**Background**

We build mains power supplies for industrial controls. A new 24 V, 2 A supply needs a high-frequency transformer with a ferrite core, soldered through the circuit board. The board has one switching transistor and one output diode but no output choke, so the transformer must also store each pulse's energy.

**Goals**

- Deliver 24 V at 2 A, and 12 V at 50 mA for the controller on the mains side.
- Run at 60 kHz from rectified 230 V mains, 240 to 375 V DC. The transistor is rated 650 V, and the controller cuts off at 2 A.
- Isolate the output from the mains side: 3 kV test, 5.5 mm through air and 6.3 mm along surfaces.
- Cost no more than €1.20 each, tested, at 300,000 a year.

**Constraints**

- Room on the board is 40 mm across the pin rows, 36 mm along them and 24 mm high. Mass is at most 70 g.
- The 1.6 mm board has 1.2 mm holes in two rows 30.5 mm apart. From the middle of each row, the mains row is drilled at ±3.81 and ±13.97 mm, the output row at ±3.81 and ±8.89 mm. There are no other holes under the part.
- Pins must stand 1.5 to 3 mm out of the solder side.
- A thumb pushes the part home with up to 50 N. Each pin must hold a 10 N pull.
- Air in the closed case is still, at -40 to 85 °C. No part of the transformer may pass 125 °C.
- The transformer is not repaired; it is unsoldered and replaced.

Our works winds coils by machine and by hand, solders, impregnates, pots and tests. We buy ferrites and laminations, thermoplastic and thermoset mouldings, stampings, clips, wire, foil, terminals, tapes, tubing and resins from the usual trade suppliers.

**Design reasoning**

**What one pulse asks of the core**

With no choke on the board, this is a flyback transformer: the core fills with energy while the transistor conducts and empties into the output afterwards. With diode and leakage losses I count on about 53 W through the core. At 550 µH that takes ½ × 550 µH × (1.8 A)² × 60 kHz = 53 W, so the peak is 1.8 A, or 1.9 A with the inductance 10% low, under the controller's 2 A.

I choose a turns ratio of 4:1. The output winding carries about 24.75 V with its diode, which puts 99 V back on the primary. At high mains the transistor sees 375 + 99 = 474 V, which leaves 176 V for the leakage spike. At low mains the current rises in 550 µH × 1.8 A / 240 V = 4.1 µs and falls in 10 µs. Together that is 14.1 µs of a 16.7 µs period, so at full load the core empties every time.

The worst flux comes when the controller cuts off at 2 A and the inductance is 10% high: 605 µH × 2 A / 32 turns = 38 µWb. A 13.5 mm round post has 143 mm². The narrowest place is where each half's back leaves the post, about 138 mm², and there the flux density is 0.27 T. I take 0.32 T as hot saturation for a power ferrite. A 12 mm post would reach 0.33 T, so it is out.

A square post of equal area would lengthen the innermost turn by about 10%. A PQ32/20 pair has the round post, leaves its sides open for leads and stands 20.6 mm high. Its post stands upright. Laid down, the coil's 26.7 mm flanges alone would break the 24 mm height limit.

The gap is 0.35 mm, ground off the upper half's post only. The bare gap gives 4π×10⁻⁷ × 32² × 143 mm² / 0.35 mm = 526 µH. Fringing adds to that and the ferrite path takes some away, so 550 µH is to be confirmed on the first cores. Shims under the legs would also make a gap, but they add two loose pieces and put stray field outside the coil. With one post ground, both halves come from one pressing, which helps the price.

**Keeping 3 kV out of an 8.5 mm coil**

The usual cheap insulation is enamelled wire with tape margins at both flanges. Margins that add up to 6.3 mm would leave 2.2 mm of the 8.5 mm width for copper. I use triple-insulated wire for the output winding instead, so that it can run from flange to flange.

The output current is a triangle with a 2 A mean that lasts 0.6 of the period, so it is 3 A rms. Two 0.6 mm wires in hand give 0.57 mm² and 5.3 A/mm². Current at 60 kHz sinks about 0.27 mm into copper, so wires of 0.3 mm radius are nearly fully used. Each measures 0.8 mm over its insulation. Four turns a layer, with one pitch for the climb, take 8.0 mm. Five would take 9.6 mm. Two layers therefore give eight turns, and the ratio makes the primary 32. Four turns give the controller its 12 V.

All 32 primary turns would fit in two layers under the secondary, but then the secondary would couple on one side only and the leakage spike would grow. I split the primary round it: 21 turns inside and 11 outside. Equal halves do not fit, since 16 turns need 7.65 mm and the outer layer has 6.5. The wire is 0.4 mm, which gives 4.1 A/mm² at 0.52 A rms.

The outer layer has only 6.5 mm because a 2 mm margin strip lies below it. Without the strip, the outer primary would come within 4.9 mm of the secondary's soldered joints.

With 0.1 mm of polyester tape over each winding, the coil builds 4.4 mm in a 5.1 mm deep channel. It stays 1.1 mm off the core's legs, or 0.5 mm where the cover tape bridges to the returning primary lead.

The ferrite lies 1.2 mm from the outer primary, so I count it as live. A piece of polyester tape covers the edge of the lower half's back on the secondary side and folds 7 mm under it. The shortest way from a secondary joint to bare ferrite then runs under the rail's rib and up behind it, about 6.6 mm.

**Rails, pins and leads**

The bobbin is phenolic. Leads are dip-soldered beside it, and a thermoset does not melt there as a thermoplastic can. At this volume it is injection moulded round its pins, with two side slides for the channel. The slides need draft, so the channel opens from 8.5 to 8.8 mm. Flanges are 1.2 to 1.35 mm thick. The bore is 14 mm at the top and widens downward, which leaves 0.25 mm a side round the post at the tightest end.

Webs pass through the core's narrow waist to carry the two pin rails. Together with ribs on the top flange they also stop the core from turning. Four feet stand on the board and keep the taped core 0.3 mm off it. Under a 50 N thumb each foot takes 12.5 N on 0.95 mm², or 13 MPa. The rail reaches 5.1 mm past its web to the foot, and even its 1.6 × 3.8 mm rib alone would see only 17 MPa. A thumb at one end loads two feet and doubles both, to 26 and 33 MPa; phenolic breaks in bending at about 70 MPa.

Pins are 0.8 mm copper-clad C10C steel wire, tinned, with a knurled upper end. Each is moulded in over 1.8 mm, so a 10 N pull makes about 2.2 MPa of shear on the phenolic.

The two primary sections need a common joint, and the board has no spare hole. A ninth, shorter pin sits between the primary's two pins and ends 0.3 mm above the board.

Every lead wears bought PTFE sleeving. Leads leave through 4 mm slots in the bottom flange, or through two grooves for the auxiliary and outer primary finishes. The triple-insulated leads bend on 2.5 mm radii, and only their turns on the pins are stripped.

**From pins to tape**

1. Mould the bobbin over its nine pins.
2. Wind and tape the inner primary, the auxiliary and the secondary.
3. Lay the margin, wind the outer primary and tape it. Leads are sleeved as they are laid.
4. Wrap the leads round their pins and dip-solder.
5. Stick the shield on the plain core half in a jig that sets the tape's place, and check its upper edge. Fit that half from below, with the shield on the output pins' side. Fit the gapped half from above.
6. Put epoxy across the outside of the leg joints, so that the ground faces meet dry.
7. Check from below that the shield lies on the output pins' side. Wind a wrap round the core and a belt round core and coil. Varnish, bake and test.

Tape replaces a pair of steel clips, again for the price.

**Against the brief**

- Output, controller supply and 2 A cut-off: met by calculation. Inductance and leakage spike are to be tested.
- Room: met, 35.2 × 32.4 mm and 21.2 mm above the board. The primary's finish lead, not the rail, sets the 35.2.
- Mass: met, 60 g, of which the core is about 42.
- Holes: met. Pins reach 3.8 mm below the feet, so 2.2 mm out of the board.
- Air and surface distances: met as drawn, but thinly. The shield leaves 6.6 mm, and the auxiliary winding lies just over 6.3 mm from the secondary joints in a straight line. Tape laid 0.3 mm low, or a core that drops 0.3 mm, uses up the shield's margin, and both together miss. The shield must therefore reach higher up the legs before release. The 3 kV test is to be done.
- Push and pin pull: to be tested. Feet, rail and pins hold by calculation, but the push reaches the bobbin through varnish. If that lets go, the core drops 0.3 mm and rests on the top flange and the board.
- Temperature: to be tested. I estimate 1.2 W of loss; over 40 cm² at 10 W/m²K that is a 30 K rise, or 115 °C in 85 °C air. The inside of the coil will be hotter than its surface. Only 10 K is left for that. Epoxy and varnish are also to be tested at -40 °C.
- Price: not costed. One core pressing, tape in place of clips and the moulded-in pins serve it. Ten sleeves and a shield fitted by hand weigh against it, so quotes and working time have to be added up first.

The weak spots are my own trades. The insulation depends on a shield placed correctly by hand. Tape put on askew, or a taped half fitted the wrong way round, could let mains reach the 24 V output. So a jig sets the tape's place, and every shield is checked twice: its upper edge before the rail hides it, and its side before the core is wrapped. The tube wall thins to 1.1 mm at its foot because of the bore's draft. The finish lead stands proud of the rail, where handling can catch it, so its 1.4 mm notch in the rail must be widened to take the 1.5 mm sleeve, and the lead laid down into it.

design.py (build123d, millimetres) builds the pieces and their assembly, and ends with product, the parts list, where each made piece names the folder of its shop programs. Its other words: joins: how the copies of a body hold; flexible: thin and springy; order: each copy with the way it comes from, and how far; part_of: the larger machine; yearly: how many are made in a year; spec: the ratings, loads, sizes and flows of such a product; tools: tool points with their payload; tolerances: datums, sizes and fits that matter, by piece.

FILE: design.py
"""Flyback transformer on a PQ32/20 ferrite core, for a 230 V supply that switches at 60 kHz and gives 24 V 2 A."""
from math import radians, sqrt, tan

from build123d import *


# Core: PQ32/20, its long axis along y
CORE_LENGTH, CORE_DEPTH, HALF_HEIGHT, CORE_Z = 32, 22, 10.3, 4.3
CORE_CORNER, CORE_EDGE = 0.5, 0.3
POST_D, WINDOW_D, WINDOW_HEIGHT, LEG_OPENING = 13.5, 27.5, 11.5, 19
WAIST = [(5.6, 2.6), (7, 3.6)]  # corners of the bow-tie back beside the post
CLIP_WIDTH, CLIP_DEPTH = 11.6, 0.4  # recess in each leg
GAP = 0.35  # ground off the upper half's post, for 550 uH on the primary
BACK = HALF_HEIGHT - WINDOW_HEIGHT / 2
LEG_X = sqrt(WINDOW_D**2 - LEG_OPENING**2) / 2
CORE_TOP = CORE_Z + 2 * HALF_HEIGHT
SHIELD_FOLD = 7  # how far the shield tape reaches under the core from its secondary side

# Bobbin
BORE_D, TUBE_D, FLANGE_D = 14, 16.5, 26.7  # fits the PQ32/20 post and window
FLANGE, CHANNEL, CHANNEL_DRAFT = 1.2, 8.8, 0.15  # walls that phenolic fills; the channel narrows toward the slides' parting
NOTCH_X, NOTCH_WIDTH, NOTCH_DEPTH = 8.9, 2.2, 5  # the 90 degree notches in the top flange
KEY, KEY_HEIGHT = [(7.4, 3.6), (8.5, 3.1), (10.8, 7.6), (9.7, 8.1)], 2  # ribs that hold the upper core's waist
WEB = [(6, 2.4), (7.3, 3.4), (10.1, 8.9)]  # carries the rail, and holds the lower core's waist
RAIL_IN, RAIL_OUT, RAIL_LENGTH, RAIL_THICKNESS, RAIL_TOP = 11.3, 17, 32, 2.2, 9
RAIL_CORNER, RAIL_EDGE = 0.5, 0.3
SLOT_WIDTH, LEAD_NOTCH, LEAD_NOTCH_DEPTH = 4, 1.4, 2
RIB_OUT, RIB_Z = 12.9, 5.2
FOOT_D, FOOT_X, FOOT_Y, SEAT_Z = 1.3, 12, 14, 3.8  # the feet sit on the circuit board under the rails' ribs
BOSS_D, BOSS_Z = 2.4, 6  # round each pin
DRAFT, BORE_DRAFT = 1, 0.14  # degrees on the rails, mm a side in the bore
FLANGE_Z = CORE_Z + BACK
SPOOL_HEIGHT = CHANNEL + 2 * FLANGE
SPOOL_TOP = FLANGE_Z + SPOOL_HEIGHT
RAIL_Z = RAIL_TOP - RAIL_THICKNESS

# Pins: the PQ32 board pattern for holes of 1.2, eight of its twelve places
ROW_SPACING, PITCH, MIDDLE_PITCH = 30.5, 5.08, 7.62
PIN_D, PIN_LENGTH, PIN_POINT = 0.8, 7.8, 0.15  # the knurled end is moulded into the rail
ROW_X = ROW_SPACING / 2
INNER_Y, MIDDLE_Y, OUTER_Y = (MIDDLE_PITCH / 2 + k * PITCH for k in range(3))
INNER_NOTCH_Y, OUTER_NOTCH_Y = INNER_Y + PITCH / 2, MIDDLE_Y + PITCH / 2
AUXILIARY_PINS = [(ROW_X, -OUTER_Y), (ROW_X, -INNER_Y)]
PRIMARY_PINS = [(ROW_X, INNER_Y), (ROW_X, OUTER_Y)]
SECONDARY_PINS = [(-ROW_X, side * y) for side in (1, -1) for y in (INNER_Y, MIDDLE_Y)]  # two pairs
PINS = AUXILIARY_PINS + PRIMARY_PINS + SECONDARY_PINS
LOOP_Z, LOOP_END = 5.8, 4.1  # each lead's turns on its pin, clear of the board; only they are stripped and soldered
TIE_PIN = (ROW_X, MIDDLE_Y)  # joins the two primary sections, and ends with their turns, short of the board

# Ratings; volts a turn and winding currents are rms
MAINS_VOLTS, OUT_VOLTS, OUT_AMPS, HZ, VOLTS_A_TURN = 230, 24, 2, 60000, 4.7

# Coil, from the tube outward, with polyester tape from flange to flange over each winding. All start at the foot and run
# the same way round. Those of two layers end there; the outer primary's finish comes back down in the core's open side
INNER, AUXILIARY, SECONDARY, OUTER = range(4)
TURNS = [21, 4, 8, 11]
LAYERS = [2, 2, 2, 1]  # with one pitch for the climb, a layer is 5.4, 2, 8 and 5.4 wide
STRANDS = [1, 2, 2, 1]  # wires in hand
WIRE = [0.4, 0.3, 0.6, 0.4]  # bare copper
COVERED = [0.45, 0.34, 0.8, 0.45]  # over the enamel, or the secondary's triple insulation
AMPS = [0.52, 0.05, 3, 0.52]
BULK, TAPE = 1.1, 0.1  # a wound layer stands a tenth higher than its wire
MARGIN = 2  # barrier tape that keeps the outer primary over 6.3 from the secondary's pins
BELT_Z, BELT_WIDTH, BELT_CORNER, BELT_BULGE = 10.7, 12, 0.4, 13.1
BUILDS = [BULK * layers * d for layers, d in zip(LAYERS, COVERED)]
LAYER_R = [TUBE_D / 2 + sum(BUILDS[:k]) + k * TAPE for k in range(4)]
COIL_R = LAYER_R[OUTER] + BUILDS[OUTER]
COIL_Z, COIL_WIDTH = FLANGE_Z + FLANGE + CHANNEL_DRAFT, CHANNEL - 2 * CHANNEL_DRAFT
COIL_TOP = COIL_Z + COIL_WIDTH

# Leads and their sleeves (outside, bore). Leads are drawn as bare copper, and the auxiliary's pair as one wire
THICK_SLEEVE, SECONDARY_SLEEVE, THIN_SLEEVE = (1.5, 1), (1.2, 0.9), (1, 0.7)
AUXILIARY_LEAD = WIRE[AUXILIARY] * sqrt(STRANDS[AUXILIARY])
RUN_IN, UNSLEEVED = 2.5, 1.8  # a lead's straight before its pin
ROOT, SECONDARY_BEND = 0.6, 2.5  # how deep a lead is drawn into its winding; the least radius on triple-insulated wire
ROOT_Z, TIE_SPLIT = COIL_Z + ROOT, (LOOP_Z + LOOP_END) / 2
THICK_Z, THIN_Z = RAIL_TOP + THICK_SLEEVE[0] / 2, RAIL_TOP + THIN_SLEEVE[0] / 2
TIE_X, TIE_Y = COIL_R + WIRE[OUTER] / 2, -0.4  # where the outer primary's start crosses the margin
RETURN_R, RETURN_Y = COIL_R + THICK_SLEEVE[0] / 2, 7.2  # where its finish comes down
RETURN_X = sqrt(RETURN_R**2 - RETURN_Y**2)
EDGE_LIFT = 0.6  # the cover tape's edge rides up where that lead leaves
GROOVES = [(6.9, -INNER_NOTCH_Y, 1.2), (10.2, 7.6, 2.6)]  # in the bottom flange for the two finish leads: root x, y and width
GROOVE_FLARE = 2  # degrees of draft for the slide
# A way: its corners, their bend radii, and the heading on which it meets its pin
PRIMARY_START = [(9, 0.9, ROOT_Z), (9, 0.9, 7.9), (15, 0.9, 7.5)], [1.5, 1, 0.9], 85
INNER_TIE = [(8.9, TIE_Y, ROOT_Z), (8.9, TIE_Y, 5), (13.5, TIE_Y, 4.6)], [2, 1.5, 1.5], 20
OUTER_TIE = [(12.2, -1.6, ROOT_Z + MARGIN), (TIE_X, TIE_Y, ROOT_Z + MARGIN), (TIE_X, TIE_Y, LOOP_Z), (13.4, 1.2, LOOP_Z)], [0.5, 0.8, 1, 1.5], 40
PRIMARY_FINISH = [(RETURN_X, 5, COIL_TOP - ROOT), (RETURN_X, RETURN_Y, COIL_TOP - ROOT), (RETURN_X, RETURN_Y, THICK_Z), (17.9, 10.9, 10.1)], [0.8, 1, 1.3, 0.9], 105
AUXILIARY_START = [(9.6, -1.45, ROOT_Z), (9.6, -1.45, 8.6), (13.6, -1.45, 8.2), (13.6, -1.6, 5.1)], 1, 300
AUXILIARY_FINISH = [(7.5, -INNER_NOTCH_Y, ROOT_Z), (7.5, -INNER_NOTCH_Y, THIN_Z), (17.3, -INNER_NOTCH_Y, THIN_Z)], [0.6, 2, 0.8], 95
SECONDARY_NEAR = [(-11.6, 0.6, ROOT_Z), (-11.6, 0.6, 8)], SECONDARY_BEND, 105
SECONDARY_FAR = [(-10.45, 0.95, ROOT_Z), (-10.45, 0.95, 7.1), (-13.3, 0.5, 3.7)], SECONDARY_BEND, 105

UP = (Align.CENTER, Align.CENTER, Align.MIN)


def both_sides(points):
    """An outline from its points on the +y side and their mirror images."""
    return [*reversed(points), *[(x, -y) for x, y in points]]


def core_plan():
    with BuildSketch() as plan:
        Rectangle(CORE_DEPTH, CORE_LENGTH)
        with GridLocations(0, CORE_LENGTH, 1, 2):
            Rectangle(CLIP_WIDTH, 2 * CLIP_DEPTH, mode=Mode.SUBTRACT)
        with PolarLocations(0, 2):
            Polygon(*both_sides([*WAIST, (LEG_X, LEG_OPENING / 2), (CORE_DEPTH, LEG_OPENING / 2)]), align=None, mode=Mode.SUBTRACT)
        corners = plan.vertices().group_by(Axis.X)
        fillet(corners[0] + corners[-1], CORE_CORNER)
        Circle(POST_D / 2)
    return plan.sketch


def make_core_half(gap=0, stock=0):
    """Its back lies on z = 0; stock is what the grinder takes off legs and post."""
    plan = core_plan()
    with BuildPart() as core:
        extrude(plan, HALF_HEIGHT + stock)
        chamfer(core.edges().group_by(Axis.Z)[0], CORE_EDGE)
        with Locations((0, 0, BACK)):
            Cylinder(WINDOW_D / 2, HALF_HEIGHT, align=UP, mode=Mode.SUBTRACT)
            Cylinder(POST_D / 2, WINDOW_HEIGHT / 2 + stock - gap, align=UP)
    return core.part


def make_core_shield():
    """Tape pressed onto the lower half's secondary side and folded under it: the ferrite counts as live, and the tape keeps
    6.3 between it and the secondary's pins. The pleats of the fold are left out"""
    plan = core_plan()
    with BuildPart() as shield:
        with BuildSketch(Plane.XY.offset(-TAPE)):
            add(plan)
            offset(amount=TAPE)
            with Locations((SHIELD_FOLD - CORE_DEPTH / 2, 0)):
                Rectangle(CORE_DEPTH, CORE_LENGTH - 2 * CORE_CORNER, align=(Align.MAX, Align.CENTER), mode=Mode.INTERSECT)
        extrude(amount=BACK + TAPE)
        extrude(plan, BACK, mode=Mode.SUBTRACT)
    return shield.part


def make_rail():
    """The bobbin's pin rail on the +x side, with its web, rib and feet."""
    with BuildPart() as rail:
        with BuildSketch(Plane.XY.offset(RAIL_TOP)) as plan:
            Polygon(*both_sides([*WEB, (RAIL_IN, WEB[-1][1]), (RAIL_IN, RAIL_LENGTH / 2), (RAIL_OUT, RAIL_LENGTH / 2)]), align=None)
            with Locations((TUBE_D / 2, 0)):
                Rectangle(RAIL_OUT, SLOT_WIDTH, align=(Align.MIN, Align.CENTER), mode=Mode.SUBTRACT)
            with Locations([(RAIL_OUT, side * y) for y in (INNER_NOTCH_Y, OUTER_NOTCH_Y) for side in (1, -1)]):
                RectangleRounded(2 * LEAD_NOTCH_DEPTH, LEAD_NOTCH, RAIL_CORNER, mode=Mode.SUBTRACT)
            fillet(plan.vertices().group_by(Axis.X)[-1], RAIL_CORNER)
        extrude(amount=RAIL_TOP - RIB_Z, dir=(0, 0, -1))
        draft([f for f in rail.faces() if abs(f.normal_at().Z) < 0.5], Plane.XY.offset(RAIL_TOP), -DRAFT)
        fillet([e for e in rail.edges().group_by(Axis.Z)[-1] if e.center().X > RAIL_IN + RAIL_EDGE], RAIL_EDGE)
        with BuildSketch(Plane.XZ):  # the underside is cut back outside the rib
            with Locations((RIB_OUT, RIB_Z)):
                Trapezoid(RAIL_OUT, RAIL_Z - RIB_Z, 90 - 2 * DRAFT, align=(Align.MIN, Align.MIN))
        extrude(amount=RAIL_LENGTH, both=True, mode=Mode.SUBTRACT)
        fillet(rail.edges().group_by(Axis.Z)[0].group_by(Axis.X)[-1], RAIL_CORNER)
        with Locations([(FOOT_X, side * FOOT_Y, SEAT_Z) for side in (1, -1)]):
            Cone(FOOT_D / 2 - 0.1, FOOT_D / 2, RIB_Z - SEAT_Z, align=UP)
    return rail.part


def make_bobbin():
    rail, pins = make_rail(), placed_pins()
    flare = FLANGE_D / 2 * tan(radians(GROOVE_FLARE))
    with BuildPart() as bobbin:
        with Locations((0, 0, FLANGE_Z)):
            Cylinder(FLANGE_D / 2, SPOOL_HEIGHT, align=UP)
        with BuildSketch(Plane.XZ):  # winding channel
            with Locations((0, FLANGE_Z + SPOOL_HEIGHT / 2)), PolarLocations(0, 2):
                Polygon(*both_sides([(0, CHANNEL / 2 - CHANNEL_DRAFT), (FLANGE_D / 2, CHANNEL / 2)]), align=None)
        extrude(amount=FLANGE_D, both=True, mode=Mode.SUBTRACT)
        with BuildSketch(Plane.XY.offset(SPOOL_TOP)):  # notches in the top flange
            with PolarLocations(NOTCH_X, 2):
                Polygon(*both_sides([(0, NOTCH_WIDTH / 2), (NOTCH_DEPTH, NOTCH_WIDTH / 2 + NOTCH_DEPTH)]), align=None)
        extrude(amount=-2 * FLANGE, mode=Mode.SUBTRACT)
        with BuildSketch(Plane.XY.offset(SPOOL_TOP)):
            Polygon(*KEY, align=None)
            mirror(about=Plane.XZ)
            mirror(about=Plane.YZ)
        extrude(amount=KEY_HEIGHT, dir=(0, 0, 1), taper=DRAFT)
        with BuildSketch(Plane.XY.offset(FLANGE_Z)):  # lead slots and grooves in the bottom flange
            for places, width in [(PolarLocations(TUBE_D / 2, 2), SLOT_WIDTH), *[(Locations((x, y)), width) for x, y, width in GROOVES]]:
                with places:
                    Polygon(*both_sides([(0, width / 2), (FLANGE_D / 2, width / 2 + flare)]), align=None)
        extrude(amount=2 * FLANGE, mode=Mode.SUBTRACT)
        with PolarLocations(0, 2):
            add(rail)
        with Locations((0, 0, FLANGE_Z)):
            Cylinder(TUBE_D / 2, SPOOL_HEIGHT, align=UP)
        with Locations((0, 0, RIB_Z)):
            Cone(BORE_D / 2 + BORE_DRAFT, BORE_D / 2, SPOOL_TOP - RIB_Z, align=UP, mode=Mode.SUBTRACT)
        with Locations([(x, y, BOSS_Z) for x, y in [*PINS, TIE_PIN]]):
            Cylinder(BOSS_D / 2, RAIL_Z - BOSS_Z, align=UP)
        add(pins, mode=Mode.SUBTRACT)
    return bobbin.part


def make_pin(length=PIN_LENGTH):
    with BuildPart() as pin:
        Cylinder(PIN_D / 2, length, align=UP)
        chamfer(pin.edges().filter_by(GeomType.CIRCLE), PIN_POINT)
    return pin.part


def make_tie_pin():
    return make_pin(PIN_LENGTH - LOOP_END)


def placed_pins():
    return [*[Pos(x, y) * make_pin() for x, y in PINS], Pos(*TIE_PIN, LOOP_END) * make_tie_pin()]


def lead(way, pin, wire, top=LOOP_Z, end=LOOP_END):
    """The centre line of a lead: along its way, then down round its pin."""
    corners, bends, heading = way
    loop = Helix(1.1 * wire, top - end - wire, (PIN_D + wire) / 2 - 0.01, direction=(0, 0, -1), lefthand=True)
    loop = Location((*pin, top - wire / 2), heading + 90) * loop
    return FilletPolyline(*corners, loop @ 0 - (loop % 0) * RUN_IN, loop @ 0, radius=bends) + loop


def swept(path, d, bore=0):
    with BuildPart() as part:
        with BuildSketch(Plane(path @ 0, z_dir=path % 0)):
            Circle(d / 2)
            if bore:
                Circle(bore / 2, mode=Mode.SUBTRACT)
        sweep(path=path)
    return part.part


def band(r, build, z=COIL_Z, top=COIL_TOP, wires=()):
    """The room that a winding or a tape fills, with the wires that leave it."""
    with BuildPart() as part:
        with BuildSketch(Plane.XY.offset(z)):
            Circle(r + build)
            Circle(r, mode=Mode.SUBTRACT)
        extrude(amount=top - z)
        for wire in wires:
            add(wire)
    return part.part


primary_start = lead(PRIMARY_START, PRIMARY_PINS[0], WIRE[INNER])
inner_tie = lead(INNER_TIE, TIE_PIN, WIRE[INNER], top=TIE_SPLIT)
outer_tie = lead(OUTER_TIE, TIE_PIN, WIRE[OUTER], end=TIE_SPLIT)
primary_finish = lead(PRIMARY_FINISH, PRIMARY_PINS[1], WIRE[OUTER])
auxiliary_start, auxiliary_finish = (lead(way, pin, AUXILIARY_LEAD) for way, pin in zip((AUXILIARY_START, AUXILIARY_FINISH), AUXILIARY_PINS))
secondary_near, secondary_far = (lead(way, pin, WIRE[SECONDARY]) for way, pin in zip((SECONDARY_NEAR, SECONDARY_FAR), SECONDARY_PINS))


def make_inner_primary():
    return band(LAYER_R[INNER], BUILDS[INNER], wires=[swept(path, WIRE[INNER]) for path in (primary_start, inner_tie)])


def make_auxiliary():
    return band(LAYER_R[AUXILIARY], BUILDS[AUXILIARY], wires=[swept(path, AUXILIARY_LEAD) for path in (auxiliary_start, auxiliary_finish)])


def make_secondary():
    """Two triple-insulated wires in hand, each end on a pin of its own."""
    starts = [swept(path, WIRE[SECONDARY]) for path in (secondary_near, secondary_far)]
    finishes = [wire.mirror(Plane.XZ) for wire in starts]
    return band(LAYER_R[SECONDARY], BUILDS[SECONDARY], wires=starts + finishes)


def make_outer_primary():
    return band(LAYER_R[OUTER], BUILDS[OUTER], z=COIL_Z + MARGIN, wires=[swept(path, WIRE[OUTER]) for path in (outer_tie, primary_finish)])


def make_layer_tape(layer):
    return band(LAYER_R[layer] + BUILDS[layer], TAPE)


def make_primary_margin():
    """Against the bottom flange, as high as the outer primary beside it."""
    return band(LAYER_R[OUTER], BUILDS[OUTER], top=COIL_Z + MARGIN)


def round_coil(clear):
    """The outline that a taut tape takes round the outer primary and its two leads."""
    with BuildSketch() as outline:
        Circle(COIL_R + clear)
        with Locations((TIE_X, TIE_Y)):
            Circle(WIRE[OUTER] / 2 + clear)
        with Locations((RETURN_X, RETURN_Y)):
            Circle(THICK_SLEEVE[0] / 2 + clear)
        make_hull()
    return outline.sketch


def make_cover_tape():
    wall = round_coil(TAPE) - round_coil(0)
    with BuildPart() as tape:
        with BuildSketch(Plane.XY.offset(COIL_Z)):
            add(wall)
        extrude(amount=COIL_WIDTH)
        with Locations((RETURN_X, RETURN_Y, COIL_Z)):
            Cylinder(THICK_SLEEVE[0], EDGE_LIFT, align=UP, mode=Mode.SUBTRACT)
    return tape.part


def sleeved(path, start=ROOT, short=UNSLEEVED):
    """The stretch of a lead from its winding to just short of its pin."""
    turns = path.edges().filter_by(GeomType.BSPLINE)[-1]
    return path.trim(start / path.length, 1 - (turns.length + short) / path.length)


def make_sleeve(path, size, **ends):
    """PTFE tube on a lead. It runs on 3 into the winding, flattened under the tape; that end is left out"""
    return swept(sleeved(path, **ends), *size)


def make_core_wrap():
    """Round both halves, and over the fold of the shield."""
    height = 2 * HALF_HEIGHT + TAPE
    with BuildPart() as wrap:
        with BuildSketch(Plane.YZ):
            RectangleRounded(CORE_LENGTH + 2 * TAPE, height + 2 * TAPE, CORE_EDGE + TAPE)
            RectangleRounded(CORE_LENGTH, height, CORE_EDGE, mode=Mode.SUBTRACT)
        extrude(amount=CORE_DEPTH / 2, both=True)
    return wrap.part


def make_belt():
    """Flat on the wrapped ends of the core, and bowed over the coil on both sides."""
    x, y = (CORE_DEPTH + BELT_CORNER) / 2, CORE_LENGTH / 2 + TAPE
    with BuildPart() as belt:
        with BuildSketch() as plan:
            with BuildLine():
                ThreePointArc((x, -y), (BELT_BULGE, 0), (x, y))
                Line((x, y), (-x, y))
                ThreePointArc((-x, y), (-BELT_BULGE, 0), (-x, -y))
                Line((-x, -y), (x, -y))
            make_face()
            inside = fillet(plan.vertices(), BELT_CORNER)
            offset(amount=TAPE)
            add(inside, mode=Mode.SUBTRACT)
        extrude(amount=BELT_WIDTH)
    return belt.part


if __name__ == "__main__":
    pin = make_pin()
    near_sleeve, far_sleeve = (make_sleeve(path, SECONDARY_SLEEVE) for path in (secondary_near, secondary_far))
    assembly = Compound(children=[
        Location() * make_bobbin(),  # Bobbin-1
        *[Location((x, y, 0)) * pin for x, y in PINS],  # Pin
        Location((*TIE_PIN, LOOP_END)) * make_tie_pin(),  # Tie pin-1
        Location() * make_inner_primary(),  # Inner primary winding-1
        Location() * make_auxiliary(),  # Auxiliary winding-1
        Location() * make_secondary(),  # Secondary winding-1
        Location() * make_outer_primary(),  # Outer primary winding-1
        Location() * make_primary_margin(),  # Primary margin-1
        Location() * make_layer_tape(INNER),  # Primary tape-1
        Location() * make_layer_tape(AUXILIARY),  # Auxiliary tape-1
        Location() * make_layer_tape(SECONDARY),  # Secondary tape-1
        Location() * make_cover_tape(),  # Cover tape-1
        Location() * make_sleeve(primary_start, THICK_SLEEVE, short=3.5),  # Primary start sleeve-1
        Location() * make_sleeve(inner_tie, THIN_SLEEVE),  # Inner tie sleeve-1
        Location() * make_sleeve(outer_tie, THIN_SLEEVE, start=3.7),  # Outer tie sleeve-1
        Location() * make_sleeve(primary_finish, THICK_SLEEVE, start=3, short=4),  # Primary finish sleeve-1
        Location() * make_sleeve(auxiliary_start, THIN_SLEEVE),  # Auxiliary start sleeve-1
        Location() * make_sleeve(auxiliary_finish, THIN_SLEEVE),  # Auxiliary finish sleeve-1
        Location() * near_sleeve,  # Secondary near start sleeve-1
        Location() * far_sleeve,  # Secondary far start sleeve-1
        Location() * near_sleeve.mirror(Plane.XZ),  # Secondary near finish sleeve-1
        Location() * far_sleeve.mirror(Plane.XZ),  # Secondary far finish sleeve-1
        Location((0, 0, CORE_Z)) * make_core_half(),  # Core half-1
        Location((0, 0, CORE_TOP), (180, 0, 0)) * make_core_half(GAP),  # Gapped core half-1
        Location((0, 0, CORE_Z)) * make_core_shield(),  # Core shield-1
        Location((0, 0, CORE_Z + HALF_HEIGHT - TAPE / 2)) * make_core_wrap(),  # Core wrap-1
        Location((0, 0, BELT_Z)) * make_belt(),  # Belt-1
    ])


def made(name, material, finish, **more):
    return {"folder": name.lower().replace(" ", "_"), "material": material, "finish": finish, **more}


def in_place(how, *names):
    return [{"put": [f"{name}-1"], "in_place": how} for name in names]


YELLOW = "#f2ec58 plastic"
WINDINGS = ["Inner primary winding", "Auxiliary winding", "Secondary winding", "Outer primary winding"]
TAPES = ["Primary tape", "Auxiliary tape", "Secondary tape", "Cover tape"]
SECONDARY_SLEEVES = [f"Secondary {pin} {end} sleeve" for end in ("start", "finish") for pin in ("near", "far")]
SLEEVES = {"Primary start sleeve": THICK_SLEEVE, "Primary finish sleeve": THICK_SLEEVE, "Inner tie sleeve": THIN_SLEEVE, "Outer tie sleeve": THIN_SLEEVE,
           "Auxiliary start sleeve": THIN_SLEEVE, "Auxiliary finish sleeve": THIN_SLEEVE, **dict.fromkeys(SECONDARY_SLEEVES, SECONDARY_SLEEVE)}
PIN_COPIES = [*[f"Pin-{k + 1}" for k in range(len(PINS))], "Tie pin-1"]
PIN_WINDINGS = [AUXILIARY, AUXILIARY, INNER, OUTER, *[SECONDARY] * 4, INNER]

product = {
    "name": "High-frequency ferrite core transformer",
    "yearly": 300000,
    "part_of": "switching power supply",
    "pieces": {
        "Bobbin": made("Bobbin", "bakelite", "black plastic"),
        **{name: made(name, "cold-heading steel C10C", "tin") for name in ("Pin", "Tie pin")},
        **{name: made(name, "ceramic ferrite MnZn", "#2b2b2d") for name in ("Core half", "Gapped core half")},
        **{name: made(name, "copper winding", finish) for name, finish in zip(WINDINGS, ["copper", "copper", "#d9b92e plastic", "copper"])},
        **{name: made(name, "insulation winding", YELLOW) for name in [*TAPES, "Primary margin"]},  # adhesive polyester tape, as are wrap and belt
        **{name: made(name, "insulation winding", YELLOW, flexible=True) for name in ("Core wrap", "Belt")},
        "Core shield": {"bought": "adhesive polyester tape, cut from the roll", "material": "polyester film", "finish": YELLOW, "flexible": True},
        **{name: {"bought": f"PTFE sleeving {d} x {bore}", "material": "PTFE", "finish": "clear", "flexible": True} for name, (d, bore) in SLEEVES.items()},
    },
    "joins": [
        *[["Bobbin-1", copy, "overmould"] for copy in PIN_COPIES],
        *[[copy, f"{WINDINGS[layer]}-1", "solder"] for copy, layer in zip(PIN_COPIES, PIN_WINDINGS)],
        ["Tie pin-1", "Outer primary winding-1", "solder"],
        *[[f"{winding}-1", f"{under}-1", "linked"] for winding, under in zip(WINDINGS, ["Bobbin", *TAPES])],
        ["Primary margin-1", "Secondary tape-1", "glue"],
        *[[f"{tape}-1", f"{winding}-1", "glue"] for tape, winding in zip(TAPES, WINDINGS)],
        ["Core half-1", "Gapped core half-1", "glue"],  # epoxy across the outside of the legs' joints, so that the ground faces meet dry
        ["Core half-1", "Bobbin-1", "glue"],  # varnish under the bottom flange
        ["Core shield-1", "Core half-1", "glue"],
        ["Core wrap-1", "Core half-1", "glue"],
        ["Core wrap-1", "Gapped core half-1", "glue"],
        ["Belt-1", "Core wrap-1", "glue"],
    ],
    "order": [
        {"put": PIN_COPIES},
        {"put": ["Bobbin-1"], "from": [0, 0, 1], "travel": 10},  # moulded over the pins
        *in_place("wound", "Inner primary winding"),
        *in_place("threaded", "Primary start sleeve", "Inner tie sleeve"),  # each sleeve goes on before its lead is wrapped round the pin
        *in_place("wound", "Primary tape", "Auxiliary winding"),
        *in_place("threaded", "Auxiliary start sleeve", "Auxiliary finish sleeve"),
        *in_place("wound", "Auxiliary tape", "Secondary winding"),
        *in_place("threaded", *SECONDARY_SLEEVES),
        *in_place("wound", "Secondary tape", "Primary margin", "Outer primary winding"),
        *in_place("threaded", "Outer tie sleeve", "Primary finish sleeve"),
        *in_place("wound", "Cover tape"),
        {"group": "taped half", "steps": [{"put": ["Core half-1"]}, {"put": ["Core shield-1"], "from": [0, 0, -1], "travel": 10}]},
        {"put": ["@taped half"], "from": [0, 0, -1], "travel": 20},
        {"put": ["Gapped core half-1"], "from": [0, 0, 1], "travel": 20},
        *in_place("wound", "Core wrap", "Belt"),
    ],
    "tolerances": {"Gapped core half": {"datums": [[0, WINDOW_D / 2 + 1, HALF_HEIGHT]], "features": [{"at": [0, 0, HALF_HEIGHT - GAP], "place": 0.02}]}},
    # Volts are the supply's mains, which reach the primary rectified and switched; amps are the output's
    "spec": {"volts": MAINS_VOLTS, "watts": OUT_VOLTS * OUT_AMPS, "amps": OUT_AMPS, "hz": HZ, "watts_lost": 1.2, "cooling": "AN",
             "grams": 60, "size": [35.2, 32.4, 25], "celsius": [-40, 125],
             "loads": [{"on": "Pin-4", "newtons": 10, "way": [0, 0, -1], "at": [ROW_X, OUTER_Y, 0]},  # pull test of a terminal
                       {"on": "Gapped core half-1", "newtons": 50, "way": [0, 0, -1], "at": [0, 0, CORE_TOP]}],  # a thumb pushes it into the board
             "mates": [["Bobbin-1", "PQ32/20 bobbin"], ["Core half-1", "PQ32/20 core"], ["Pin-1", "PQ32 board pattern"]],
             "swap": {"pull": [0, 0, 1], "grip": "Belt-1", "release": "unsolder the pins", "live": False, "tools": True}},
}
